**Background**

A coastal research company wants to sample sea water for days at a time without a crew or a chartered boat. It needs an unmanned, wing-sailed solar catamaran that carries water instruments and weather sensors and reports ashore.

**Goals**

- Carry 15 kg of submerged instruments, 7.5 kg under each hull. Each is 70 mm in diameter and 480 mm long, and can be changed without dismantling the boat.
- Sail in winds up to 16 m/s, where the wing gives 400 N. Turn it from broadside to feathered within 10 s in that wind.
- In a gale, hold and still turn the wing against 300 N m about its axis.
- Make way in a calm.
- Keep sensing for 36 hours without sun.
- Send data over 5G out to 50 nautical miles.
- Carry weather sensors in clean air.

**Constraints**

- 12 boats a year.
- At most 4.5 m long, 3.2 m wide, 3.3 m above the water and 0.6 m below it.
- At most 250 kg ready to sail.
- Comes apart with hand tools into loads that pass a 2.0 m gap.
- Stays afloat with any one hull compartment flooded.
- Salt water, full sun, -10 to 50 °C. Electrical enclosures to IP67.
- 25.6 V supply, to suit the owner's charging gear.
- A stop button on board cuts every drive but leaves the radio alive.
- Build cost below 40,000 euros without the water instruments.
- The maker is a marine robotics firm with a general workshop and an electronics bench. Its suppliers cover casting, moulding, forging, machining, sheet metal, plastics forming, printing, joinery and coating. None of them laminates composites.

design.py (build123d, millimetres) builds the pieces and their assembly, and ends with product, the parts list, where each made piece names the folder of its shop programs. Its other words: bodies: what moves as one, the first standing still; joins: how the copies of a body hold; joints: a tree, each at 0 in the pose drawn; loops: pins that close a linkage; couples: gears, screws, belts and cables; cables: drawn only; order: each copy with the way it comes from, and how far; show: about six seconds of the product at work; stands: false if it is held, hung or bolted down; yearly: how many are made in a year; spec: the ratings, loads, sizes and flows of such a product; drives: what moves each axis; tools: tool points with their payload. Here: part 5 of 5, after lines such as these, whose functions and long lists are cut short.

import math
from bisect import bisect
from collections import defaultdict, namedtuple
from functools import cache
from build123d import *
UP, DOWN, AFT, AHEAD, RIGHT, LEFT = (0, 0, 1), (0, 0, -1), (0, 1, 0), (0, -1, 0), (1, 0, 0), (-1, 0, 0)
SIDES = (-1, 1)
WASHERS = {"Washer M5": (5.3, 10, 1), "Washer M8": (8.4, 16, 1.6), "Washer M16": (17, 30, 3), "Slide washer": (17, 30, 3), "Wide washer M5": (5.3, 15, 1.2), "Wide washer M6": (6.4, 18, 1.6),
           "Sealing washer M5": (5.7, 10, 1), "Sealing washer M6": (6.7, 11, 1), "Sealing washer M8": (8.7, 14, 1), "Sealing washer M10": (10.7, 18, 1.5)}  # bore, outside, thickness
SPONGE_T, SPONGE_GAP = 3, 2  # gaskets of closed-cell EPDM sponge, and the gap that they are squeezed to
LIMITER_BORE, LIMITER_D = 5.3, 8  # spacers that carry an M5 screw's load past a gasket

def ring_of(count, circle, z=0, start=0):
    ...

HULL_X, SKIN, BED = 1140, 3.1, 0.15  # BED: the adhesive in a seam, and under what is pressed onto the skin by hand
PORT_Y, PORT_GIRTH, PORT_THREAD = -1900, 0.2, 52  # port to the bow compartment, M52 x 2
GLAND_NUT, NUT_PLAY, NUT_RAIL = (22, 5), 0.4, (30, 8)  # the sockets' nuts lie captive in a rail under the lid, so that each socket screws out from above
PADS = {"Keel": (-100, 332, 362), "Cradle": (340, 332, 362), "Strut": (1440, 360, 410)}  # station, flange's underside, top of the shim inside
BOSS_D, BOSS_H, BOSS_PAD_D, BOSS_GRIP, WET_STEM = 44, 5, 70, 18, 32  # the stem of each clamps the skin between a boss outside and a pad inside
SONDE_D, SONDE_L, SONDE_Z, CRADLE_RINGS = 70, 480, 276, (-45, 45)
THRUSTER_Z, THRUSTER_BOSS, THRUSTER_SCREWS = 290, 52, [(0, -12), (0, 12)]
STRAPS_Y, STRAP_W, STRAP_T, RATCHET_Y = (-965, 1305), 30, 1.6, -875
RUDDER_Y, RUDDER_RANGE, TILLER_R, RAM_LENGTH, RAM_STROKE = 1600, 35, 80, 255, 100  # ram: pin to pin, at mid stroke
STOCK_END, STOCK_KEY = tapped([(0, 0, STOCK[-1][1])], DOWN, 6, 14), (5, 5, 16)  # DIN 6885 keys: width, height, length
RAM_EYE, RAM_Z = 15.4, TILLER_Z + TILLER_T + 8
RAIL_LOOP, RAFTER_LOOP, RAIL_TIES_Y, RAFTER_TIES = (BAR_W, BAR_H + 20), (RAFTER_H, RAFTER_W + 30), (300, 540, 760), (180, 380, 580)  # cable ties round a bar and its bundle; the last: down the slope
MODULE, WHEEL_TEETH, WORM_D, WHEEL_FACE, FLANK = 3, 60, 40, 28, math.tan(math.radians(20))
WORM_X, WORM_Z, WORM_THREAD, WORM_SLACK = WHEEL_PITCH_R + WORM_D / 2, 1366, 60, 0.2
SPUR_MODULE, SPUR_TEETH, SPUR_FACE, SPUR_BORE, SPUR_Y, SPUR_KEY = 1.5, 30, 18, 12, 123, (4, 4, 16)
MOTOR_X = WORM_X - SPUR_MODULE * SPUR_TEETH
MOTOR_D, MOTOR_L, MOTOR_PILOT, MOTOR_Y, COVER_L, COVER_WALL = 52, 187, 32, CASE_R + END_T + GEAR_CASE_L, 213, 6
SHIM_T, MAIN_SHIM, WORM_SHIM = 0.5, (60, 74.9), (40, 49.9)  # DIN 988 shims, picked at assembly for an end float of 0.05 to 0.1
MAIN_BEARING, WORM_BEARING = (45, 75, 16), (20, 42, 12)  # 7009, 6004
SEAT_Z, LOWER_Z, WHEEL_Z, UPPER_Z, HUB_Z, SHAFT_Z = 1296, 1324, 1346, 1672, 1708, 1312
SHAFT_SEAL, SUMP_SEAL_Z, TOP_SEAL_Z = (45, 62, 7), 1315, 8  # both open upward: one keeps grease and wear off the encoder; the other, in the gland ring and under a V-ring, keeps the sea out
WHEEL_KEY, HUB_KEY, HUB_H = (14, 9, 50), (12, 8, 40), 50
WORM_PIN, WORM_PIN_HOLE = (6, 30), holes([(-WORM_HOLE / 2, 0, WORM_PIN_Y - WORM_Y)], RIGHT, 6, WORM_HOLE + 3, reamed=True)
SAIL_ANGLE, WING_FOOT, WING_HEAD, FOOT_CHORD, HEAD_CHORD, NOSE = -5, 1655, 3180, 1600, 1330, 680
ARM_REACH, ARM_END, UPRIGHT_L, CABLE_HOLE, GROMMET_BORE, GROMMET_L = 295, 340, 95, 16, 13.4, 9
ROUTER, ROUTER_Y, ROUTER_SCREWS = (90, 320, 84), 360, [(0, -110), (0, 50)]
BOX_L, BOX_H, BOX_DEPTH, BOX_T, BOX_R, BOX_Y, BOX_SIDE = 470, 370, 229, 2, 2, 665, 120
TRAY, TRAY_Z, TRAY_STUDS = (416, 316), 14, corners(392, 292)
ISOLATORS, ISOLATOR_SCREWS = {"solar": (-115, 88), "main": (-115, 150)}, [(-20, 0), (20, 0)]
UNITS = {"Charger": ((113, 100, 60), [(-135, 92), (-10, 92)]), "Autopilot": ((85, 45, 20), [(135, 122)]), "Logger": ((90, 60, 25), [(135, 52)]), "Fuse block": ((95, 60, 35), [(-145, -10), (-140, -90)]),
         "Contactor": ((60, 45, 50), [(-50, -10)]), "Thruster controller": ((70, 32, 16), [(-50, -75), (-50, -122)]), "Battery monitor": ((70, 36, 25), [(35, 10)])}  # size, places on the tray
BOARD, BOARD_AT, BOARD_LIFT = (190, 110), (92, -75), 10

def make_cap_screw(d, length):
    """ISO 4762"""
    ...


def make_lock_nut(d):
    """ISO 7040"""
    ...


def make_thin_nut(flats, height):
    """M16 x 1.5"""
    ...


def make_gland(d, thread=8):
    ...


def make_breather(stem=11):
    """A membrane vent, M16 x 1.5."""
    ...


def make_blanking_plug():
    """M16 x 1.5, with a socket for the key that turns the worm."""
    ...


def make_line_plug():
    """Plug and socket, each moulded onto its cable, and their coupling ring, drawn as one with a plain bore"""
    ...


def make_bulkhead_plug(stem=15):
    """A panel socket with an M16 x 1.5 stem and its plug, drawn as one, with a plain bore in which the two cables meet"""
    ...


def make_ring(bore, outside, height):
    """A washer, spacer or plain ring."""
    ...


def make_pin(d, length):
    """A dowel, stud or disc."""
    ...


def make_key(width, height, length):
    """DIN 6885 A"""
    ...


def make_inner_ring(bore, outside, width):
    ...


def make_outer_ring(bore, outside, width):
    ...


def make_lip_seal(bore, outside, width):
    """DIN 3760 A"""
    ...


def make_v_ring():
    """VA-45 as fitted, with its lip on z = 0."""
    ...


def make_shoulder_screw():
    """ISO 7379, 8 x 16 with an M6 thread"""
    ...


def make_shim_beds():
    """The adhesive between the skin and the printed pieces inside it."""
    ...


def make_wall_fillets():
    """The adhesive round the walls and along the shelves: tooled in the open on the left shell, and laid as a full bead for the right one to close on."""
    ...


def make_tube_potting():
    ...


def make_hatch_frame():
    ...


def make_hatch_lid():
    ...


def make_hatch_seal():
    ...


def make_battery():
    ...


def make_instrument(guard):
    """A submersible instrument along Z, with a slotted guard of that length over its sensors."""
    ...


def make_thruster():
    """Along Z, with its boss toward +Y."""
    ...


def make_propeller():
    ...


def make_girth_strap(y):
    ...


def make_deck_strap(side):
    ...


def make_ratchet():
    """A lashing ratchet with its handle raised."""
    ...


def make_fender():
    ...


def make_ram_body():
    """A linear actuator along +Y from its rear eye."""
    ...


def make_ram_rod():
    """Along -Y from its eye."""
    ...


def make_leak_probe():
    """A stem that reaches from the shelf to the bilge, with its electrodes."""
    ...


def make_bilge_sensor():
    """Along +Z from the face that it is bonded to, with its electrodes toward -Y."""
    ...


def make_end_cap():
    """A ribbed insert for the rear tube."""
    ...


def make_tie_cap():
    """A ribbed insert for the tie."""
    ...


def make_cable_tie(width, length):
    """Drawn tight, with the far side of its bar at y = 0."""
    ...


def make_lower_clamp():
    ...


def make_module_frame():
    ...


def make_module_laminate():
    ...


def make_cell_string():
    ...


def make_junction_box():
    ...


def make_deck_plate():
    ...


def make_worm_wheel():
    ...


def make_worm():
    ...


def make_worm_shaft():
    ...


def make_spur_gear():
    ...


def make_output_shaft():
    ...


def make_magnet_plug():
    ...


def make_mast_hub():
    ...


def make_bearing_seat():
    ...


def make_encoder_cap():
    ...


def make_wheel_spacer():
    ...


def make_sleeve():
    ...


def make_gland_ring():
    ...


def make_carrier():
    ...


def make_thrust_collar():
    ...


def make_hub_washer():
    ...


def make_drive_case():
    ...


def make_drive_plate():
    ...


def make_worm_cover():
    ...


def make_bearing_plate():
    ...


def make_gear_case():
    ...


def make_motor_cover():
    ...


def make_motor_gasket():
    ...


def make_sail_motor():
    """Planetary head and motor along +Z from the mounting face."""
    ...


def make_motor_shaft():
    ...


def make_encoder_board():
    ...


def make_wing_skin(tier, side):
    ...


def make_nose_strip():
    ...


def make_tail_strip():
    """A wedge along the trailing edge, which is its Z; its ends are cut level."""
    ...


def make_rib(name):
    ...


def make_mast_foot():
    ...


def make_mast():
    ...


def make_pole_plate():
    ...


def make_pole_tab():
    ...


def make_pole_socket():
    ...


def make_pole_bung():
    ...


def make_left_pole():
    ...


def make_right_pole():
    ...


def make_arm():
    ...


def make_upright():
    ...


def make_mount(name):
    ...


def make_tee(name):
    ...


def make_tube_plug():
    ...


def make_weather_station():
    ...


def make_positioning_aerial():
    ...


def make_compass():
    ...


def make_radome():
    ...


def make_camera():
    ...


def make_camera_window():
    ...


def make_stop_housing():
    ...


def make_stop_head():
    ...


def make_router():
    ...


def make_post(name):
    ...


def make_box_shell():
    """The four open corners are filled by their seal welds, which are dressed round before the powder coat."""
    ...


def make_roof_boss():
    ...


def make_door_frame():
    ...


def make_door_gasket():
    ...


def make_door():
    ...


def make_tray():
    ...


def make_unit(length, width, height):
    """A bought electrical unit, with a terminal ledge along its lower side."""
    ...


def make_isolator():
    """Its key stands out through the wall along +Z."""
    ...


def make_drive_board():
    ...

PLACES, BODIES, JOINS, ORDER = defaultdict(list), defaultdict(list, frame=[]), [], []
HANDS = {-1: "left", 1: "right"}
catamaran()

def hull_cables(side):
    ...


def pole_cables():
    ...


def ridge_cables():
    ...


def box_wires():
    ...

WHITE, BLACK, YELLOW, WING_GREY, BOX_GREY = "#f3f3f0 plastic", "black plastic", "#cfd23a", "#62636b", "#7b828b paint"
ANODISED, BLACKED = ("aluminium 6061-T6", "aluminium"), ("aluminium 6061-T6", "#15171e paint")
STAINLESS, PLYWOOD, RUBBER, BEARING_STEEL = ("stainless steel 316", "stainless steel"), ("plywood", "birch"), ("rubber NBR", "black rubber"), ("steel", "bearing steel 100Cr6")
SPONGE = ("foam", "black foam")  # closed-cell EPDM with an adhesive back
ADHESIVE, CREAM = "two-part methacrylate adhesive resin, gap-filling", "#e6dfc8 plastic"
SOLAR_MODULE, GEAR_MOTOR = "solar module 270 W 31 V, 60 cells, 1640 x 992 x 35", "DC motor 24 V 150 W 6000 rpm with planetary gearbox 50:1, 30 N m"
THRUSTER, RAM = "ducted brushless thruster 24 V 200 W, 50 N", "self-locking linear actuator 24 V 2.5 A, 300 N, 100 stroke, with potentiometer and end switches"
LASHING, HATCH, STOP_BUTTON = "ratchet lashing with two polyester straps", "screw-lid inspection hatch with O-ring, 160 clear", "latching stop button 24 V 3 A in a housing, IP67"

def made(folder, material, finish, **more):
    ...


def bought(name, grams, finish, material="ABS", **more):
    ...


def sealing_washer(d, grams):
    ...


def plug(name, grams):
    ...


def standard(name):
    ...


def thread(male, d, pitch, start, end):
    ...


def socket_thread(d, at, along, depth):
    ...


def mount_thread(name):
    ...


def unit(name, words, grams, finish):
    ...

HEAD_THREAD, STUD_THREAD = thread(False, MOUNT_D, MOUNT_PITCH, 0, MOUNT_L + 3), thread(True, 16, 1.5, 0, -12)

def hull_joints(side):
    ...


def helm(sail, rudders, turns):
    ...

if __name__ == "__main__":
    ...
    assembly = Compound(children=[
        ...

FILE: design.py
        *[at * make_lower_clamp() for at in PLACES["Lower clamp"]],  # Lower clamp
        *[at * make_deck_plate() for at in PLACES["Deck plate"]],  # Deck plate
        *[at * make_drive_case() for at in PLACES["Drive case"]],  # Drive case
        *[at * make_drive_plate() for at in PLACES["Drive plate"]],  # Drive plate
        *[at * make_bearing_seat() for at in PLACES["Bearing seat"]],  # Bearing seat
        *[at * make_encoder_cap() for at in PLACES["Encoder cap"]],  # Encoder cap
        *[at * make_encoder_board() for at in PLACES["Encoder board"]],  # Encoder board
        *[at * make_wheel_spacer() for at in PLACES["Wheel spacer"]],  # Wheel spacer
        *[at * make_worm_wheel() for at in PLACES["Worm wheel"]],  # Worm wheel
        *[at * make_output_shaft() for at in PLACES["Output shaft"]],  # Output shaft
        *[at * make_magnet_plug() for at in PLACES["Magnet plug"]],  # Magnet plug
        *[at * make_sleeve() for at in PLACES["Sleeve"]],  # Sleeve
        *[at * make_gland_ring() for at in PLACES["Gland ring"]],  # Gland ring
        *[at * make_mast_hub() for at in PLACES["Mast hub"]],  # Mast hub
        *[at * make_hub_washer() for at in PLACES["Hub washer"]],  # Hub washer
        *[at * make_carrier() for at in PLACES["Carrier"]],  # Carrier
        *[at * make_thrust_collar() for at in PLACES["Thrust collar"]],  # Thrust collar
        *[at * make_worm() for at in PLACES["Worm"]],  # Worm
        *[at * make_worm_shaft() for at in PLACES["Worm shaft"]],  # Worm shaft
        *[at * make_spur_gear() for at in PLACES["Spur gear"]],  # Spur gear
        *[at * make_worm_cover() for at in PLACES["Worm cover"]],  # Worm cover
        *[at * make_bearing_plate() for at in PLACES["Bearing plate"]],  # Bearing plate
        *[at * make_gear_case() for at in PLACES["Gear case"]],  # Gear case
        *[at * make_motor_cover() for at in PLACES["Motor cover"]],  # Motor cover
        *[at * make_motor_gasket() for at in PLACES["Motor gasket"]],  # Motor gasket
        *[at * make_mast_foot() for at in PLACES["Mast foot"]],  # Mast foot
        *[at * make_mast() for at in PLACES["Mast"]],  # Mast
        *[at * make_rib("Foot cap") for at in PLACES["Foot cap"]],  # Foot cap
        *[at * make_rib("Root rib") for at in PLACES["Root rib"]],  # Root rib
        *[at * make_rib("Lower rib") for at in PLACES["Lower rib"]],  # Lower rib
        *[at * make_rib("Second rib") for at in PLACES["Second rib"]],  # Second rib
        *[at * make_rib("Lower seam rib") for at in PLACES["Lower seam rib"]],  # Lower seam rib
        *[at * make_rib("Middle rib") for at in PLACES["Middle rib"]],  # Middle rib
        *[at * make_rib("Upper seam rib") for at in PLACES["Upper seam rib"]],  # Upper seam rib
        *[at * make_rib("Upper rib") for at in PLACES["Upper rib"]],  # Upper rib
        *[at * make_rib("Head cap") for at in PLACES["Head cap"]],  # Head cap
        *[at * make_nose_strip() for at in PLACES["Nose strip"]],  # Nose strip
        *[at * make_tail_strip() for at in PLACES["Tail strip"]],  # Tail strip
        *[at * make_wing_skin("Lower", -1) for at in PLACES["Lower left skin"]],  # Lower left skin
        *[at * make_wing_skin("Lower", 1) for at in PLACES["Lower right skin"]],  # Lower right skin
        *[at * make_wing_skin("Middle", -1) for at in PLACES["Middle left skin"]],  # Middle left skin
        *[at * make_wing_skin("Middle", 1) for at in PLACES["Middle right skin"]],  # Middle right skin
        *[at * make_wing_skin("Upper", -1) for at in PLACES["Upper left skin"]],  # Upper left skin
        *[at * make_wing_skin("Upper", 1) for at in PLACES["Upper right skin"]],  # Upper right skin
        *[at * make_pole_plate() for at in PLACES["Pole plate"]],  # Pole plate
        *[at * make_pole_tab() for at in PLACES["Pole tab"]],  # Pole tab
        *[at * make_pole_socket() for at in PLACES["Pole socket"]],  # Pole socket
        *[at * make_pole_bung() for at in PLACES["Pole bung"]],  # Pole bung
        *[at * make_left_pole() for at in PLACES["Left pole"]],  # Left pole
        *[at * make_right_pole() for at in PLACES["Right pole"]],  # Right pole
        *[at * make_arm() for at in PLACES["Arm"]],  # Arm
        *[at * make_upright() for at in PLACES["Upright"]],  # Upright
        *[at * make_tee("Pole tee") for at in PLACES["Pole tee"]],  # Pole tee
        *[at * make_tee("Arm tee") for at in PLACES["Arm tee"]],  # Arm tee
        *[at * make_tee("Radome collar") for at in PLACES["Radome collar"]],  # Radome collar
        *[at * make_tube_plug() for at in PLACES["Tube plug"]],  # Tube plug
        *[at * make_mount("Pole mount") for at in PLACES["Pole mount"]],  # Pole mount
        *[at * make_mount("Upright mount") for at in PLACES["Upright mount"]],  # Upright mount
        *[at * make_mount("Radome stem") for at in PLACES["Radome stem"]],  # Radome stem
        *[at * make_box_shell() for at in PLACES["Box shell"]],  # Box shell
        *[at * make_roof_boss() for at in PLACES["Roof boss"]],  # Roof boss
        *[at * make_door_frame() for at in PLACES["Door frame"]],  # Door frame
        *[at * make_door_gasket() for at in PLACES["Door gasket"]],  # Door gasket
        *[at * make_door() for at in PLACES["Door"]],  # Door
        *[at * make_tray() for at in PLACES["Tray"]],  # Tray
        *[at * make_drive_board() for at in PLACES["Drive board"]],  # Drive board
        *[at * make_module_frame() for at in PLACES["Module frame"]],  # Module frame
        *[at * make_module_laminate() for at in PLACES["Module laminate"]],  # Module laminate
        *[at * make_cell_string() for at in PLACES["Cell string"]],  # Cell string
        *[at * make_junction_box() for at in PLACES["Junction box"]],  # Junction box
        *[at * make_wall_fillets() for at in PLACES["Wall fillets"]],  # Wall fillets
        *[at * make_shim_beds() for at in PLACES["Shim beds"]],  # Shim beds
        *[at * make_tube_potting() for at in PLACES["Tube potting"]],  # Tube potting
        *[at * make_battery() for at in PLACES["Battery"]],  # Battery
        *[at * make_hatch_frame() for at in PLACES["Hatch frame"]],  # Hatch frame
        *[at * make_hatch_lid() for at in PLACES["Hatch lid"]],  # Hatch lid
        *[at * make_hatch_seal() for at in PLACES["Hatch seal"]],  # Hatch seal
        *[at * make_instrument(120) for at in PLACES["Sonde"]],  # Sonde
        *[at * make_instrument(40) for at in PLACES["Nutrient analyser"]],  # Nutrient analyser
        *[at * make_thruster() for at in PLACES["Thruster"]],  # Thruster
        *[at * make_propeller() for at in PLACES["Propeller"]],  # Propeller
        *[at * make_ram_body() for at in PLACES["Ram body"]],  # Ram body
        *[at * make_ram_rod() for at in PLACES["Ram rod"]],  # Ram rod
        *[at * make_leak_probe() for at in PLACES["Leak probe"]],  # Leak probe
        *[at * make_bilge_sensor() for at in PLACES["Bilge sensor"]],  # Bilge sensor
        *[at * make_girth_strap(STRAPS_Y[0]) for at in PLACES["Fore strap"]],  # Fore strap
        *[at * make_girth_strap(STRAPS_Y[1]) for at in PLACES["Aft strap"]],  # Aft strap
        *[at * make_deck_strap(-1) for at in PLACES["Left deck strap"]],  # Left deck strap
        *[at * make_deck_strap(1) for at in PLACES["Right deck strap"]],  # Right deck strap
        *[at * make_ratchet() for at in PLACES["Ratchet"]],  # Ratchet
        *[at * make_fender() for at in PLACES["Fender"]],  # Fender
        *[at * make_sail_motor() for at in PLACES["Sail motor"]],  # Sail motor
        *[at * make_motor_shaft() for at in PLACES["Motor shaft"]],  # Motor shaft
        *[at * make_inner_ring(*MAIN_BEARING) for at in PLACES["Main bearing inner"]],  # Main bearing inner
        *[at * make_outer_ring(*MAIN_BEARING) for at in PLACES["Main bearing outer"]],  # Main bearing outer
        *[at * make_inner_ring(*WORM_BEARING) for at in PLACES["Worm bearing inner"]],  # Worm bearing inner
        *[at * make_outer_ring(*WORM_BEARING) for at in PLACES["Worm bearing outer"]],  # Worm bearing outer
        *[at * make_ring(15, 28, 4.55) for at in PLACES["Thrust ring inner"]],  # Thrust ring inner
        *[at * make_ring(16, 28, 4.4) for at in PLACES["Thrust ring outer"]],  # Thrust ring outer
        *[at * make_lip_seal(*SHAFT_SEAL) for at in PLACES["Shaft seal"]],  # Shaft seal
        *[at * make_v_ring() for at in PLACES["V-ring"]],  # V-ring
        *[at * make_lip_seal(20, 30, 7) for at in PLACES["Stock seal"]],  # Stock seal
        *[at * make_weather_station() for at in PLACES["Weather station"]],  # Weather station
        *[at * make_positioning_aerial() for at in PLACES["Positioning aerial"]],  # Positioning aerial
        *[at * make_compass() for at in PLACES["Compass"]],  # Compass
        *[at * make_radome() for at in PLACES["Radome"]],  # Radome
        *[at * make_camera() for at in PLACES["Camera"]],  # Camera
        *[at * make_camera_window() for at in PLACES["Camera window"]],  # Camera window
        *[at * make_post("Bow camera") for at in PLACES["Bow camera"]],  # Bow camera
        *[at * make_stop_housing() for at in PLACES["Stop housing"]],  # Stop housing
        *[at * make_stop_head() for at in PLACES["Stop head"]],  # Stop head
        *[at * make_router() for at in PLACES["Router"]],  # Router
        *[at * make_post("Light sensor") for at in PLACES["Light sensor"]],  # Light sensor
        *[at * make_post("Lamp") for at in PLACES["Lamp"]],  # Lamp
        *[at * make_post("Whip aerial") for at in PLACES["Whip aerial"]],  # Whip aerial
        *[at * make_unit(*UNITS["Charger"][0]) for at in PLACES["Charger"]],  # Charger
        *[at * make_unit(*UNITS["Autopilot"][0]) for at in PLACES["Autopilot"]],  # Autopilot
        *[at * make_unit(*UNITS["Logger"][0]) for at in PLACES["Logger"]],  # Logger
        *[at * make_unit(*UNITS["Fuse block"][0]) for at in PLACES["Fuse block"]],  # Fuse block
        *[at * make_unit(*UNITS["Contactor"][0]) for at in PLACES["Contactor"]],  # Contactor
        *[at * make_unit(*UNITS["Battery monitor"][0]) for at in PLACES["Battery monitor"]],  # Battery monitor
        *[at * make_unit(*UNITS["Thruster controller"][0]) for at in PLACES["Thruster controller"]],  # Thruster controller
        *[at * make_isolator() for at in PLACES["Isolator"]],  # Isolator
        *[at * make_breather() for at in PLACES["Breather"]],  # Breather
        *[at * make_breather(15) for at in PLACES["Long breather"]],  # Long breather
        *[at * make_blanking_plug() for at in PLACES["Blanking plug"]],  # Blanking plug
        *[at * make_gland(16) for at in PLACES["Gland M16"]],  # Gland M16
        *[at * make_gland(16, 15) for at in PLACES["Long gland"]],  # Long gland
        *[at * make_gland(12) for at in PLACES["Gland M12"]],  # Gland M12
        *[at * make_ring(16, 21, 1) for at in PLACES["Gland seal"]],  # Gland seal
        *[at * make_ring(12, 16, 1) for at in PLACES["Small gland seal"]],  # Small gland seal
        *[at * make_bulkhead_plug() for at in PLACES["Bulkhead plug"]],  # Bulkhead plug
        *[at * make_bulkhead_plug() for at in PLACES["Power plug"]],  # Power plug
        *[at * make_bulkhead_plug() for at in PLACES["Thruster plug"]],  # Thruster plug
        *[at * make_bulkhead_plug(WET_STEM) for at in PLACES["Wet plug"]],  # Wet plug
        *[at * make_line_plug() for at in PLACES["Line plug"]],  # Line plug
        *[at * make_line_plug() for at in PLACES["Aerial plug"]],  # Aerial plug
        *[at * make_cable_tie(*RAIL_LOOP) for at in PLACES["Cable tie"]],  # Cable tie
        *[at * make_cable_tie(*RAFTER_LOOP) for at in PLACES["Long cable tie"]],  # Long cable tie
        *[at * make_tie_cap() for at in PLACES["Tie cap"]],  # Tie cap
        *[at * make_ring(*MAIN_SHIM, SHIM_T) for at in PLACES["Main shim"]],  # Main shim
        *[at * make_ring(*WORM_SHIM, SHIM_T) for at in PLACES["Worm shim"]],  # Worm shim
        *[at * make_ring(LIMITER_BORE, LIMITER_D, SPONGE_GAP + COVER_WALL) for at in PLACES["Cover spacer"]],  # Cover spacer
        *[at * make_ring(LIMITER_BORE, LIMITER_D, SPONGE_GAP) for at in PLACES["Door spacer"]],  # Door spacer
        *[at * make_ring(GROMMET_BORE, CABLE_HOLE, GROMMET_L) for at in PLACES["Grommet"]],  # Grommet
        *[at * make_end_cap() for at in PLACES["End cap"]],  # End cap
        *[at * make_thin_nut(*GLAND_NUT) for at in PLACES["Gland nut"]],  # Gland nut
        *[at * make_thin_nut(*GLAND_NUT) for at in PLACES["Captive nut"]],  # Captive nut
        *[at * make_pin(6, 3) for at in PLACES["Magnet"]],  # Magnet
        *[at * make_pin(5, 25) for at in PLACES["Stud"]],  # Stud
        *[at * make_ring(3, 4.2, BOARD_LIFT) for at in PLACES["Standoff"]],  # Standoff
        *[at * make_ring(5.3, 10, TRAY_Z - BOX_T) for at in PLACES["Tray spacer"]],  # Tray spacer
        *[at * make_pin(5, 20) for at in PLACES["Pin 5x20"]],  # Pin 5x20
        *[at * make_pin(6, 16) for at in PLACES["Pin 6x16"]],  # Pin 6x16
        *[at * make_pin(6, 28) for at in PLACES["Grooved pin"]],  # Grooved pin
        *[at * make_pin(*WORM_PIN) for at in PLACES["Worm pin"]],  # Worm pin
        *[at * make_key(*SPUR_KEY) for at in PLACES["Key 4x4x16"]],  # Key 4x4x16
        *[at * make_key(*STOCK_KEY) for at in PLACES["Key 5x5x16"]],  # Key 5x5x16
        *[at * make_key(*HUB_KEY) for at in PLACES["Key 12x8x40"]],  # Key 12x8x40
        *[at * make_key(*WHEEL_KEY) for at in PLACES["Key 14x9x50"]],  # Key 14x9x50
        *[at * make_shoulder_screw() for at in PLACES["Shoulder screw"]],  # Shoulder screw
        *[at * make_ring(*WASHERS["Wide washer M5"]) for at in PLACES["Wide washer M5"]],  # Wide washer M5
        *[at * make_ring(*WASHERS["Wide washer M6"]) for at in PLACES["Wide washer M6"]],  # Wide washer M6
        *[at * make_ring(*WASHERS["Washer M5"]) for at in PLACES["Washer M5"]],  # Washer M5
        *[at * make_ring(*WASHERS["Washer M8"]) for at in PLACES["Washer M8"]],  # Washer M8
        *[at * make_ring(*WASHERS["Washer M16"]) for at in PLACES["Washer M16"]],  # Washer M16
        *[at * make_ring(*WASHERS["Slide washer"]) for at in PLACES["Slide washer"]],  # Slide washer
        *[at * make_ring(*WASHERS["Sealing washer M5"]) for at in PLACES["Sealing washer M5"]],  # Sealing washer M5
        *[at * make_ring(*WASHERS["Sealing washer M6"]) for at in PLACES["Sealing washer M6"]],  # Sealing washer M6
        *[at * make_ring(*WASHERS["Sealing washer M8"]) for at in PLACES["Sealing washer M8"]],  # Sealing washer M8
        *[at * make_ring(*WASHERS["Sealing washer M10"]) for at in PLACES["Sealing washer M10"]],  # Sealing washer M10
        *[at * make_lock_nut(5) for at in PLACES["Nut M5"]],  # Nut M5
        *[at * make_lock_nut(6) for at in PLACES["Nut M6"]],  # Nut M6
        *[at * make_lock_nut(8) for at in PLACES["Nut M8"]],  # Nut M8
        *[at * make_thin_nut(24, 8) for at in PLACES["Nut M16"]],  # Nut M16
        *[at * make_cap_screw(3, 8) for at in PLACES["Screw M3x8"]],  # Screw M3x8
        *[at * make_cap_screw(4, 8) for at in PLACES["Screw M4x8"]],  # Screw M4x8
        *[at * make_cap_screw(4, 16) for at in PLACES["Screw M4x16"]],  # Screw M4x16
        *[at * make_cap_screw(4, 20) for at in PLACES["Screw M4x20"]],  # Screw M4x20

        *[at * make_cap_screw(5, 10) for at in PLACES["Screw M5x10"]],  # Screw M5x10
        *[at * make_cap_screw(5, 12) for at in PLACES["Screw M5x12"]],  # Screw M5x12
        *[at * make_cap_screw(5, 16) for at in PLACES["Screw M5x16"]],  # Screw M5x16
        *[at * make_cap_screw(5, 20) for at in PLACES["Screw M5x20"]],  # Screw M5x20
        *[at * make_cap_screw(5, 30) for at in PLACES["Screw M5x30"]],  # Screw M5x30
        *[at * make_cap_screw(5, 60) for at in PLACES["Screw M5x60"]],  # Screw M5x60
        *[at * make_cap_screw(5, 65) for at in PLACES["Screw M5x65"]],  # Screw M5x65
        *[at * make_cap_screw(6, 12) for at in PLACES["Screw M6x12"]],  # Screw M6x12
        *[at * make_cap_screw(6, 40) for at in PLACES["Screw M6x40"]],  # Screw M6x40
        *[at * make_cap_screw(6, 50) for at in PLACES["Screw M6x50"]],  # Screw M6x50
        *[at * make_cap_screw(6, 60) for at in PLACES["Screw M6x60"]],  # Screw M6x60
        *[at * make_cap_screw(6, 70) for at in PLACES["Screw M6x70"]],  # Screw M6x70
        *[at * make_cap_screw(8, 20) for at in PLACES["Screw M8x20"]],  # Screw M8x20
        *[at * make_cap_screw(8, 25) for at in PLACES["Screw M8x25"]],  # Screw M8x25
        *[at * make_cap_screw(8, 65) for at in PLACES["Screw M8x65"]],  # Screw M8x65
        *[at * make_cap_screw(8, 70) for at in PLACES["Screw M8x70"]],  # Screw M8x70
        *[at * make_cap_screw(8, 90) for at in PLACES["Screw M8x90"]],  # Screw M8x90
        *[at * make_cap_screw(10, 35) for at in PLACES["Screw M10x35"]],  # Screw M10x35
        *[at * make_cap_screw(10, 40) for at in PLACES["Screw M10x40"]],  # Screw M10x40
        *[at * make_cap_screw(10, 80) for at in PLACES["Screw M10x80"]],  # Screw M10x80
        *[at * make_cap_screw(10, 90) for at in PLACES["Screw M10x90"]],  # Screw M10x90
        *[at * make_cap_screw(10, 120) for at in PLACES["Screw M10x120"]],  # Screw M10x120
    ])

product = {
    "name": "Wing-sailed solar catamaran for water monitoring",
    "yearly": 12,
    "pieces": {
        "Left shell": made("left_shell", "ASA", WHITE),
        "Right shell": made("right_shell", "ASA", WHITE),
        "Stem lap": made("stem_lap", "PA12", WHITE),
        "Keel lap": made("keel_lap", "ASA", WHITE),
        "Stern lap": made("stern_lap", "PA12", WHITE),
        "Fore deck lap": made("fore_deck_lap", "ASA", WHITE),
        "Middle deck lap": made("middle_deck_lap", "ASA", WHITE),
        "Main deck lap": made("main_deck_lap", "ASA", WHITE),
        "Aft deck lap": made("aft_deck_lap", "ASA", WHITE),
        "Bow bulkhead": made("bow_bulkhead", *PLYWOOD),
        "Battery bulkhead": made("battery_bulkhead", *PLYWOOD),
        "Main bulkhead": made("main_bulkhead", *PLYWOOD),
        "Stern bulkhead": made("stern_bulkhead", *PLYWOOD),
        "Bow frame": made("bow_frame", *PLYWOOD),
        "Pole frame": made("pole_frame", *PLYWOOD),
        "Fore frame": made("fore_frame", *PLYWOOD),
        "Keel frame": made("keel_frame", *PLYWOOD),
        "Middle frame": made("middle_frame", *PLYWOOD),
        "Aft frame": made("aft_frame", *PLYWOOD),
        "Battery seat": made("battery_seat", "PA12", WHITE),
        "Instrument boss": made("instrument_boss", "PA12", WHITE),
        "Thruster boss": made("thruster_boss", "PA12", WHITE),
        "Instrument pad": made("instrument_pad", "PA12", WHITE),
        "Thruster pad": made("thruster_pad", "PA12", WHITE),
        "Rudder collar": made("rudder_collar", "PA12", WHITE),
        "Battery collar": made("battery_collar", *PLYWOOD),
        "Steering shelf": made("steering_shelf", *PLYWOOD),
        "Bow float": made("bow_float", "foam", "light blue foam"),
        "Stern float": made("stern_float", "foam", "light blue foam"),
        "Battery pad": made("battery_pad", "foam", "black foam"),
        "Deck backing": made("deck_backing", *ANODISED),
        "Backing nut": made("backing_nut", *STAINLESS),
        "Keel sleeve": made("keel_sleeve", *STAINLESS),
        "Strut sleeve": made("strut_sleeve", *STAINLESS),
        "Pole shim": made("pole_shim", "PA12", WHITE),
        "Fore shim": made("fore_shim", "PA12", WHITE),
        "Aft shim": made("aft_shim", "PA12", WHITE),
        "Keel shim": made("keel_shim", "PA12", WHITE),
        "Strut shim": made("strut_shim", "PA12", WHITE),
        "Pole plinth": made("pole_plinth", "PA12", YELLOW + " paint"),
        "Fore plinth": made("fore_plinth", "PA12", WHITE),
        "Aft plinth": made("aft_plinth", "PA12", YELLOW + " paint"),
        "Pole gasket": made("pole_gasket", *SPONGE),
        "Plinth lid": made("plinth_lid", "ASA", WHITE),
        "Pole deck tube": made("pole_deck_tube", *ANODISED),
        "Fore deck tube": made("fore_deck_tube", *ANODISED),
        "Aft deck tube": made("aft_deck_tube", *ANODISED),
        "Fore hatch seat": made("fore_hatch_seat", "PA12", WHITE),
        "Middle hatch seat": made("middle_hatch_seat", "PA12", WHITE),
        "Aft hatch seat": made("aft_hatch_seat", "PA12", WHITE),
        "Port ring": made("port_ring", "ASA", WHITE, threads=[thread(False, PORT_THREAD, 2, 5, -10)]),
        "Port washer": made("port_washer", *RUBBER),
        "Port plug": made("port_plug", "acetal (POM)", "#23263a plastic", threads=[thread(True, PORT_THREAD, 2, -4, -13)]),
        "Keel": made("keel", "PA12", WHITE),
        "Cradle": made("cradle", "PA12", WHITE),
        "Strut": made("strut", "PA12", WHITE),
        "Rudder blade": made("rudder_blade", "PA12", WHITE),
        "Rudder tube": made("rudder_tube", "PVC", "grey plastic"),
        "Rudder bush": made("rudder_bush", "acetal (POM)", WHITE),
        "Rudder stock": made("rudder_stock", *STAINLESS),
        "Tiller": made("tiller", *ANODISED),
        "Ram post": made("ram_post", *ANODISED),
        "Tie": made("tie", *ANODISED),
        "Deck rail": made("deck_rail", *ANODISED),
        "Ridge rail": made("ridge_rail", *ANODISED),
        "Cross piece": made("cross_piece", *ANODISED),
        "Hanger": made("hanger", *ANODISED),
        "Front rafter": made("front_rafter", *ANODISED),
        "Rear rafter": made("rear_rafter", *ANODISED),
        "Knee": made("knee", *ANODISED),
        "Rail end": made("rail_end", *ANODISED),
        "Rail tube M6": made("rail_tube_m6", *ANODISED),
        "Rail tube M8": made("rail_tube_m8", *ANODISED),
        "Rafter tube": made("rafter_tube", *ANODISED),
        "Tie tube": made("tie_tube", *ANODISED),
        "Gusset": made("gusset", *ANODISED),
        "Foot plate": made("foot_plate", *ANODISED),
        "Sliding plate": made("sliding_plate", *ANODISED),
        "Slide bush": made("slide_bush", *STAINLESS),
        "Rear tube": made("rear_tube", *BLACKED),
        "Tube clamp": made("tube_clamp", *BLACKED),
        "Upper clamp": made("upper_clamp", *STAINLESS),
        "Lower clamp": made("lower_clamp", *ANODISED),
        "Deck plate": made("deck_plate", *ANODISED),
        "Drive case": made("drive_case", *ANODISED),
        "Drive plate": made("drive_plate", *ANODISED),
        "Bearing seat": made("bearing_seat", *ANODISED),
        "Encoder cap": made("encoder_cap", *ANODISED),
        "Encoder board": made("encoder_board", "FR4", "green"),
        "Wheel spacer": made("wheel_spacer", *STAINLESS),
        "Worm wheel": bought("throated bronze worm wheel, module 3, 60 teeth, right hand, bore 45 with keyway", 3150, "bronze", "phosphor bronze"),
        "Output shaft": made("output_shaft", *STAINLESS),
        "Magnet plug": made("magnet_plug", "PVC", "grey plastic"),
        "Sleeve": made("sleeve", *ANODISED),
        "Gland ring": made("gland_ring", *ANODISED),
        "Mast hub": made("mast_hub", *ANODISED),
        "Hub washer": made("hub_washer", *STAINLESS),
        "Carrier": made("carrier", *ANODISED),
        "Thrust collar": made("thrust_collar", "steel C45", "blackened steel"),
        "Worm": bought("hardened and ground worm, module 3, one start, right hand, pitch diameter 40, bore 24", 420, "steel", "case-hardening steel 16MnCr5"),
        "Worm shaft": made("worm_shaft", "steel C45", "blackened steel"),
        "Spur gear": made("spur_gear", "steel C45", "blackened steel"),
        "Worm cover": made("worm_cover", *ANODISED),
        "Bearing plate": made("bearing_plate", *ANODISED),
        "Gear case": made("gear_case", *ANODISED),
        "Motor cover": made("motor_cover", "PA12", "grey plastic"),
        "Motor gasket": made("motor_gasket", *SPONGE),
        "Mast foot": made("mast_foot", *ANODISED),
        "Mast": made("mast", *ANODISED),
        "Foot cap": made("foot_cap", "ASA", WING_GREY + " plastic"),
        "Root rib": made("root_rib", "ASA", WING_GREY + " plastic"),
        "Lower rib": made("lower_rib", "ASA", WING_GREY + " plastic"),
        "Second rib": made("second_rib", "ASA", WING_GREY + " plastic"),
        "Lower seam rib": made("lower_seam_rib", "ASA", WING_GREY + " plastic"),
        "Middle rib": made("middle_rib", "ASA", WING_GREY + " plastic"),
        "Upper seam rib": made("upper_seam_rib", "ASA", WING_GREY + " plastic"),
        "Upper rib": made("upper_rib", "ASA", WING_GREY + " plastic"),
        "Head cap": made("head_cap", "ASA", WING_GREY + " plastic"),
        "Nose strip": made("nose_strip", "ASA", WING_GREY + " plastic"),
        "Tail strip": made("tail_strip", "ASA", WING_GREY + " plastic"),
        "Lower left skin": made("lower_left_skin", "ASA", WING_GREY + " plastic"),
        "Lower right skin": made("lower_right_skin", "ASA", WING_GREY + " plastic"),
        "Middle left skin": made("middle_left_skin", "ASA", WING_GREY + " plastic"),
        "Middle right skin": made("middle_right_skin", "ASA", WING_GREY + " plastic"),
        "Upper left skin": made("upper_left_skin", "ASA", WING_GREY + " plastic"),
        "Upper right skin": made("upper_right_skin", "ASA", WING_GREY + " plastic"),
        "Pole plate": made("pole_plate", *ANODISED),
        "Pole tab": made("pole_tab", *ANODISED),
        "Pole socket": made("pole_socket", *ANODISED),
        "Pole bung": made("pole_bung", "foam", "black foam"),
        "Left pole": made("left_pole", *BLACKED),
        "Right pole": made("right_pole", *BLACKED),
        "Arm": made("arm", *BLACKED),
        "Upright": made("upright", *BLACKED),
        "Pole tee": made("pole_tee", *ANODISED),
        "Arm tee": made("arm_tee", *ANODISED),
        "Radome collar": made("radome_collar", *ANODISED),
        "Tube plug": made("tube_plug", *BLACKED),
        "Pole mount": made("pole_mount", *ANODISED, threads=[mount_thread("Pole mount")]),
        "Upright mount": made("upright_mount", *BLACKED, threads=[mount_thread("Upright mount")]),
        "Radome stem": made("radome_stem", *ANODISED, threads=[mount_thread("Radome stem")]),
        "Box shell": made("box_shell", "aluminium 5052-H32", BOX_GREY),
        "Roof boss": made("roof_boss", "aluminium 6061-T6", BOX_GREY),
        "Door frame": made("door_frame", "aluminium 5052-H32", BOX_GREY),
        "Door gasket": made("door_gasket", *SPONGE),
        "Door": made("door", "aluminium 5052-H32", BOX_GREY),
        "Tray": made("tray", "aluminium 5052-H32", "aluminium"),
        "Drive board": made("drive_board", "FR4", "green"),
        "Module frame": bought(SOLAR_MODULE, 2000, "aluminium", "aluminium"),
        "Module laminate": bought(SOLAR_MODULE, 14000, "#e8eaf0 paint", "glass"),
        "Cell string": bought(SOLAR_MODULE, 100, "#5a6490 paint", "glass"),
        "Junction box": bought(SOLAR_MODULE, 200, BLACK),
        "Wall fillets": bought(ADHESIVE, 490, CREAM, "resin"),
        "Shim beds": bought(ADHESIVE, 85, CREAM, "resin"),
        "Tube potting": bought(ADHESIVE, 55, CREAM, "resin"),
        "Battery": bought("sealed LiFePO4 battery 25.6 V 40 Ah with protection board, thermistor and 25 A fuse", 9500, "#2b4a78 plastic"),
        "Hatch frame": bought(HATCH, 100, WHITE),
        "Hatch lid": bought(HATCH, 190, WHITE),
        "Hatch seal": bought(HATCH, 5, "black rubber", "rubber EPDM"),
        "Sonde": bought("multiparameter water quality sonde 12 V 2 W, RS-485", 2200, "#2a5aa0 plastic"),
        "Nutrient analyser": bought("submersible optical nutrient analyser 12 V 7 W, RS-485", 3200, BLACK),
        "Thruster": bought(THRUSTER, 300, BLACK, threads=[socket_thread(4, (0, THRUSTER_BOSS, z), AHEAD, 8) for _, z in THRUSTER_SCREWS]),
        "Propeller": bought(THRUSTER, 130, "#2a5aa0 plastic"),
        "Ram body": bought(RAM, 850, "aluminium", "aluminium"),
        "Ram rod": bought(RAM, 150, "aluminium", "aluminium"),
        "Leak probe": bought("bilge water probe 5 V 10 mA, three wires, open collector", 40, BLACK),
        "Bilge sensor": bought("potted bilge water sensor 5 V 10 mA, three wires, open collector", 15, BLACK),
        "Fore strap": bought("polyester webbing sling 30 x 1350", 60, YELLOW + " fabric", "fabric"),
        "Aft strap": bought("polyester webbing sling 30 x 1300", 60, YELLOW + " fabric", "fabric"),
        "Left deck strap": bought(LASHING, 40, YELLOW + " fabric", "fabric"),
        "Right deck strap": bought(LASHING, 40, YELLOW + " fabric", "fabric"),
        "Ratchet": bought(LASHING, 600, "#3c3f3a paint", "mild steel S235"),
        "Fender": bought("foam fender 54 x 430", 150, "#e8402e plastic", "foam"),
        "Sail motor": bought(GEAR_MOTOR, 1800, "steel", "mild steel S235", threads=[socket_thread(5, p, UP, 11) for p in ring_of(4, 40, 0, 45)]),
        "Motor shaft": bought(GEAR_MOTOR, 58, "steel", "steel C45", threads=[socket_thread(5, (0, 0, SPUR_Y + 0.3 - MOTOR_Y), UP, 12)]),
        "Main bearing inner": bought("angular contact ball bearing 7009", 100, *BEARING_STEEL),
        "Main bearing outer": bought("angular contact ball bearing 7009", 140, *BEARING_STEEL),
        "Worm bearing inner": {"bought": "BEARING 6004"},
        "Worm bearing outer": {"bought": "BEARING 6004"},
        "Thrust ring inner": bought("thrust ball bearing 51102", 11, *BEARING_STEEL),
        "Thrust ring outer": bought("thrust ball bearing 51102", 11, *BEARING_STEEL),
        "Shaft seal": bought("shaft seal DIN 3760 A 45x62x7, stainless garter", 14, *RUBBER[::-1]),
        "V-ring": bought("V-ring seal VA-45", 5, *RUBBER[::-1]),
        "Stock seal": bought("shaft seal DIN 3760 A 20x30x7", 4, *RUBBER[::-1]),
        "Weather station": bought("ultrasonic weather station 12 V 1 W, RS-485", 800, WHITE, threads=[HEAD_THREAD]),
        "Positioning aerial": bought("GNSS receiver with mushroom aerial 5 V 0.5 W, CAN", 250, WHITE, threads=[HEAD_THREAD]),
        "Compass": bought("heading sensor 5 V 0.3 W, CAN", 180, WHITE, threads=[HEAD_THREAD]),
        "Radome": bought("marine 5G aerial in a radome", 450, "#e4e0da plastic", threads=[HEAD_THREAD]),
        "Camera": bought("marine camera 12 V 4 W, IP67", 500, WHITE),
        "Camera window": bought("marine camera 12 V 4 W, IP67", 20, BLACK),
        "Bow camera": bought("bullet camera 12 V 2 W, IP67", 90, BLACK, threads=[STUD_THREAD]),
        "Stop housing": bought(STOP_BUTTON, 50, WHITE),
        "Stop head": bought(STOP_BUTTON, 15, "#d8262a plastic"),
        "Router": bought("outdoor 5G router 24 V 8 W, IP67", 1100, WHITE, threads=[socket_thread(5, (*p, 0), UP, 10) for p in ROUTER_SCREWS]),
        "Light sensor": bought("pyranometer 12 V 0.1 W, RS-485", 150, "#c9ccd2 plastic", threads=[STUD_THREAD]),
        "Lamp": bought("all-round LED navigation lamp 12 V 2 W, IP67", 150, WHITE, threads=[STUD_THREAD]),
        "Whip aerial": bought("telemetry whip aerial", 80, BLACK, threads=[STUD_THREAD]),
        "Charger": unit("Charger", "buck-boost MPPT solar charger, 12 to 60 V in, 28.4 V 12 A out, with fuse", 500, "#2a6fb5 plastic"),
        "Autopilot": unit("Autopilot", "autopilot 5 V 2.5 W with inertial sensor and telemetry radio", 80, BLACK),
        "Logger": unit("Logger", "data logger 12 V 4 W with Ethernet and two camera ports", 150, "aluminium"),
        "Fuse block": unit("Fuse block", "fuse block 32 V, six ways, with negative bus", 180, BLACK),
        "Contactor": unit("Contactor", "three-pole DC contactor 50 A, coil 24 V 2 W", 240, BLACK),
        "Battery monitor": unit("Battery monitor", "battery monitor 24 V with a 100 A shunt, CAN", 120, BLACK),
        "Thruster controller": unit("Thruster controller", "brushless speed controller 30 V 30 A, phase current limited to 15 A", 50, "#2a5aa0 plastic"),
        "Isolator": bought("two-pole DC isolator switch 48 V 100 A with its panel gasket, IP67", 160, "#d8262a plastic", threads=[socket_thread(4, (*p, 0), DOWN, 8) for p in ISOLATOR_SCREWS]),
        "Breather": bought("membrane vent M16, IP68", 6, BLACK, threads=[thread(True, 16, 1.5, 0, -11)]),
        "Long breather": bought("membrane vent M16 with a long thread, IP68", 7, BLACK, threads=[thread(True, 16, 1.5, 0, -15)]),
        "Blanking plug": bought("blanking plug M16 x 1.5 with a hexagon socket", 18, *STAINLESS[::-1], threads=[thread(True, 16, 1.5, 0, -8)]),
        "Gland M16": {"bought": "GLAND M16", "finish": BLACK},
        "Long gland": bought("cable gland M16 with a long thread, IP68", 9, BLACK, "PA6", threads=[thread(True, 16, 1.5, 0, -15)]),
        "Gland M12": {"bought": "GLAND M12", "finish": BLACK},
        "Gland seal": bought("sealing washer for an M16 gland", 0.2, "black rubber", "rubber EPDM"),
        "Small gland seal": bought("sealing washer for an M12 gland", 0.1, "black rubber", "rubber EPDM"),
        "Bulkhead plug": plug("keyed circular plug and panel socket M16, 10 A, IP68", 25),
        "Power plug": plug("keyed two-pole power plug and panel socket M16, 30 A, IP68", 35),
        "Thruster plug": plug("keyed three-pole power plug and panel socket M16, 20 A, IP68", 30),
        "Wet plug": bought("wet-mateable plug with locking sleeve and long stainless bulkhead socket M16, 20 A, 30 bar", 85, BLACK, STAINLESS[0], threads=[thread(True, 16, 1.5, 0, -WET_STEM)]),
        "Line plug": bought("keyed in-line plug and socket, moulded onto their cables, 4 A, IP68", 22, BLACK, "PVC"),
        "Aerial plug": bought("in-line coaxial plug and socket, moulded onto their cables, 50 ohms, IP68", 35, BLACK, "PVC"),
        "Cable tie": bought("weatherproof cable tie 4.8 x 300", 2, BLACK, "PA6"),
        "Long cable tie": bought("weatherproof cable tie 4.8 x 430", 3, BLACK, "PA6"),
        "Tie cap": bought("ribbed tube insert 50 x 40 x 2", 11, BLACK, "LDPE"),
        "Main shim": bought("shim ring DIN 988 60x75x0.5", 6, "steel", "spring steel"),
        "Worm shim": bought("shim ring DIN 988 40x50x0.5", 3, "steel", "spring steel"),
        "Cover spacer": bought("spacer 5.3 x 8 x 8", 1.8, *STAINLESS[::-1]),
        "Door spacer": bought("spacer 5.3 x 8 x 2", 0.5, *STAINLESS[::-1]),
        "Grommet": bought("rubber sleeve grommet 16 x 9", 0.7, "black rubber", "rubber EPDM"),
        "End cap": bought("ribbed tube insert 40 x 1.5", 6, BLACK, "LDPE"),
        "Gland nut": bought("nylon lock nut for glands M16 x 1.5", 1.3, BLACK, "PA6", threads=[thread(False, 16, 1.5, 0, 5)]),
        "Captive nut": bought("stainless lock nut for glands M16 x 1.5", 9, *STAINLESS[::-1], threads=[thread(False, 16, 1.5, 0, 5)]),
        "Magnet": {"bought": "MAGNET 6x3"},
        "Stud": standard("STUD M5x25"),
        "Standoff": standard("STANDOFF M3x10"),
        "Tray spacer": bought("aluminium spacer 5.3 x 10 x 12", 2, "aluminium", "aluminium"),
        "Pin 5x20": standard("ISO2338 5x20"),
        "Pin 6x16": standard("ISO2338 6x16"),
        "Grooved pin": bought("grooved pin ISO 8740 6x28", 6, *STAINLESS[::-1]),
        "Worm pin": bought("grooved pin ISO 8740 6x30", 7, "steel", "steel C45"),
        "Key 4x4x16": bought("parallel key DIN 6885 A 4x4x16", 1.9, "steel", "steel C45"),
        "Key 5x5x16": bought("parallel key DIN 6885 A 5x5x16", 3, *STAINLESS[::-1]),
        "Key 12x8x40": bought("parallel key DIN 6885 A 12x8x40", 29, *STAINLESS[::-1]),
        "Key 14x9x50": bought("parallel key DIN 6885 A 14x9x50", 47, *STAINLESS[::-1]),
        "Shoulder screw": bought("shoulder screw ISO 7379 8x16", 14, *STAINLESS[::-1], threads=[thread(True, 6, 1, 0, -11)]),
        "Wide washer M5": bought("washer ISO 7093 M5", 1.5, *STAINLESS[::-1]),
        "Wide washer M6": bought("washer ISO 7093 M6", 3, *STAINLESS[::-1]),
        "Washer M5": standard("ISO7089 M5"),
        "Washer M8": standard("ISO7089 M8"),
        "Washer M16": standard("ISO7089 M16"),
        "Slide washer": bought("acetal washer 17 x 30 x 3", 2, BLACK, "acetal (POM)"),
        "Sealing washer M5": sealing_washer(5, 0.4),
        "Sealing washer M6": sealing_washer(6, 0.5),
        "Sealing washer M8": sealing_washer(8, 0.7),
        "Sealing washer M10": sealing_washer(10, 1.8),
        "Nut M5": standard("ISO7040 M5"),
        "Nut M6": standard("ISO7040 M6"),
        "Nut M8": standard("ISO7040 M8"),
        "Nut M16": standard("ISO4035 M16x1.5"),
        "Screw M3x8": standard("ISO4762 M3x8"),
        "Screw M4x8": standard("ISO4762 M4x8"),
        "Screw M4x16": standard("ISO4762 M4x16"),
        "Screw M4x20": standard("ISO4762 M4x20"),
        "Screw M5x10": standard("ISO4762 M5x10"),
        "Screw M5x12": standard("ISO4762 M5x12"),
        "Screw M5x16": standard("ISO4762 M5x16"),
        "Screw M5x20": standard("ISO4762 M5x20"),
        "Screw M5x30": standard("ISO4762 M5x30"),
        "Screw M5x60": standard("ISO4762 M5x60"),
        "Screw M5x65": standard("ISO4762 M5x65"),
        "Screw M6x12": standard("ISO4762 M6x12"),
        "Screw M6x40": standard("ISO4762 M6x40"),
        "Screw M6x50": standard("ISO4762 M6x50"),
        "Screw M6x60": standard("ISO4762 M6x60"),
        "Screw M6x70": standard("ISO4762 M6x70"),
        "Screw M8x20": standard("ISO4762 M8x20"),
        "Screw M8x25": standard("ISO4762 M8x25"),
        "Screw M8x65": standard("ISO4762 M8x65"),
        "Screw M8x70": standard("ISO4762 M8x70"),
        "Screw M8x90": standard("ISO4762 M8x90"),
        "Screw M10x35": standard("ISO4762 M10x35"),
        "Screw M10x40": standard("ISO4762 M10x40"),
        "Screw M10x80": standard("ISO4762 M10x80"),
        "Screw M10x90": standard("ISO4762 M10x90"),
        "Screw M10x120": standard("ISO4762 M10x120"),
    },
    "bodies": dict(BODIES),
    "joins": JOINS,
    "joints": [{"name": "sail", "type": "hinge", "on": "frame", "moves": "sail", "at": [0, 0, HUB_Z], "axis": UP, "range": [-180 - SAIL_ANGLE, 180 - SAIL_ANGLE]},
               {"name": "worm", "type": "hinge", "on": "frame", "moves": "worm", "at": [WORM_X, 0, WORM_Z], "axis": AFT},
               {"name": "motor", "type": "hinge", "on": "frame", "moves": "motor", "at": [MOTOR_X, MOTOR_Y, WORM_Z], "axis": AFT},
               *hull_joints(-1), *hull_joints(1)],
    "loops": [{"between": [f"{hand} rod", f"{hand} rudder"], "at": [side * HULL_X + TILLER_R, RUDDER_Y, RAM_Z], "axis": UP} for side, hand in HANDS.items()],
    "couples": [{"follows": "worm", "drive": "sail", "ratio": -WHEEL_TEETH, "between": ["Worm-1", "Worm wheel-1"]},
                {"follows": "motor", "drive": "worm", "ratio": -1, "between": ["Spur gear-2", "Spur gear-1"]}],
    "drives": [{"joint": "sail", "by": ["Sail motor-1", "Motor shaft-1"], "rated": 180, "peak": 360, "speed": 12},
               *({"joint": f"{hand} rudder", "by": [f"Ram body-{k}", f"Ram rod-{k}"], "rated": 20, "peak": 24, "speed": 20} for k, hand in enumerate(HANDS.values(), 1)),
               *({"joint": f"{hand} propeller", "by": [f"Thruster-{k}", f"Propeller-{k}"], "rated": 0.5, "peak": 0.6, "speed": 18000} for k, hand in enumerate(HANDS.values(), 1))],
    "tools": [{"on": f"Cradle-{k}", "at": [side * HULL_X, PADS["Cradle"][0], SONDE_Z], "payload_kg": 7.5} for k, side in enumerate(SIDES, 1)],
    # Rails
    #   solar    24 to 38 V, 8.7 A a module: junction box > a pole of the solar isolator > its own buck-boost charger > battery fuse block (15 A each)
    #   battery  25.6 V, 45 A peak: two batteries, each with its own 25 A fuse > battery monitor's shunt > battery fuse block > two-pole main isolator > load fuse block and its negative bus
    #            with the main isolator off nothing feeds a load, and the chargers keep their batteries; with both off the box is dead beyond the battery fuse block
    #   thrust   25.6 V: load fuse block (15 A for each thruster) > a pole of the contactor each > its controller > plugs of 20 A
    #   drives   25.6 V: load fuse block (25 A) > the contactor's third pole > drive board (XT60) > 15 A fuse and the sail's bridge, which chops at 15.3 A; 7.5 A fuse and the rams' bridges
    #   logic    25.6 V: load fuse block (5 A) > drive board (XT30) > 3 A fuse > 12 V 2 A, 12 V 1 A for each water instrument, 5 V 2 A and 3.3 V; it stays on after a stop or a drive's fault
    # Loads, each on the cable of its name
    #   sail motor 7 A, 14 A peak, and two rams 2.5 A with their potentiometers: the drive board's bridges, and inputs that are filtered and clamped
    #   thrusters 8 A each, 12 A on a full battery: their controllers, commanded by the autopilot
    #   encoder 3.3 V, and in each hull a leak probe and three bilge sensors in parallel on a fused 5 V feed: drive board inputs; the worm and the rams lock themselves, so there is no brake
    #   stop button: in series with the contactor's coil, which the drive board switches too
    #   battery monitor: volts, amps and charge to the autopilot by CAN, which feathers the wing and sheds load when it runs low; the drive board reads its own supply too
    #   sonde and nutrient analyser: their own short-proof regulators and their own RS-485 port on the drive board, passed on to the logger
    #   weather station and light sensor: 12 V and the other RS-485 port; lamp: 12 V; router: 25.6 V; each behind its own resettable fuse on the drive board
    #   positioning receiver, compass and whip: autopilot; cameras: logger
    #   data: Ethernet from the logger to the router, whose aerial is the radome
    # Every lead to a hull or a pole passes a plug at its foot, and those under water a wet-mateable one
    "cables": [*hull_cables(-1), *hull_cables(1), *pole_cables(), *ridge_cables(), *box_wires()],
    "order": ORDER,
    "show": [{"move": helm(45, 0, 2), "seconds": 1.2}, {"move": helm(10, 30, 4), "seconds": 1.2}, {"move": helm(-50, -30, 6), "seconds": 1.5}, {"move": helm(-140, 15, 8), "seconds": 1.5}, {"move": helm(0, 0, 10), "seconds": 1.6}],
    "stands": False,  # it floats, 495 above the keel tips, and ashore it lies on a trolley: nothing holds it down
    "spec": {"grams": 185000,
             "volts": 25.6, "ip": 67,
             "loads": [{"on": "Mast-1", "newtons": 400, "way": RIGHT, "at": [0, (FOOT_CHORD + HEAD_CHORD) / 8 - NOSE, (WING_FOOT + WING_HEAD) / 2]},  # the wing's lift in a wind of 16 m/s, at a quarter of its chord: 126 N m
                       {"joint": "sail", "newton_metres": 300}]},  # in a gale: the worm holds it, and the motor's peak feathers the wing against it
}
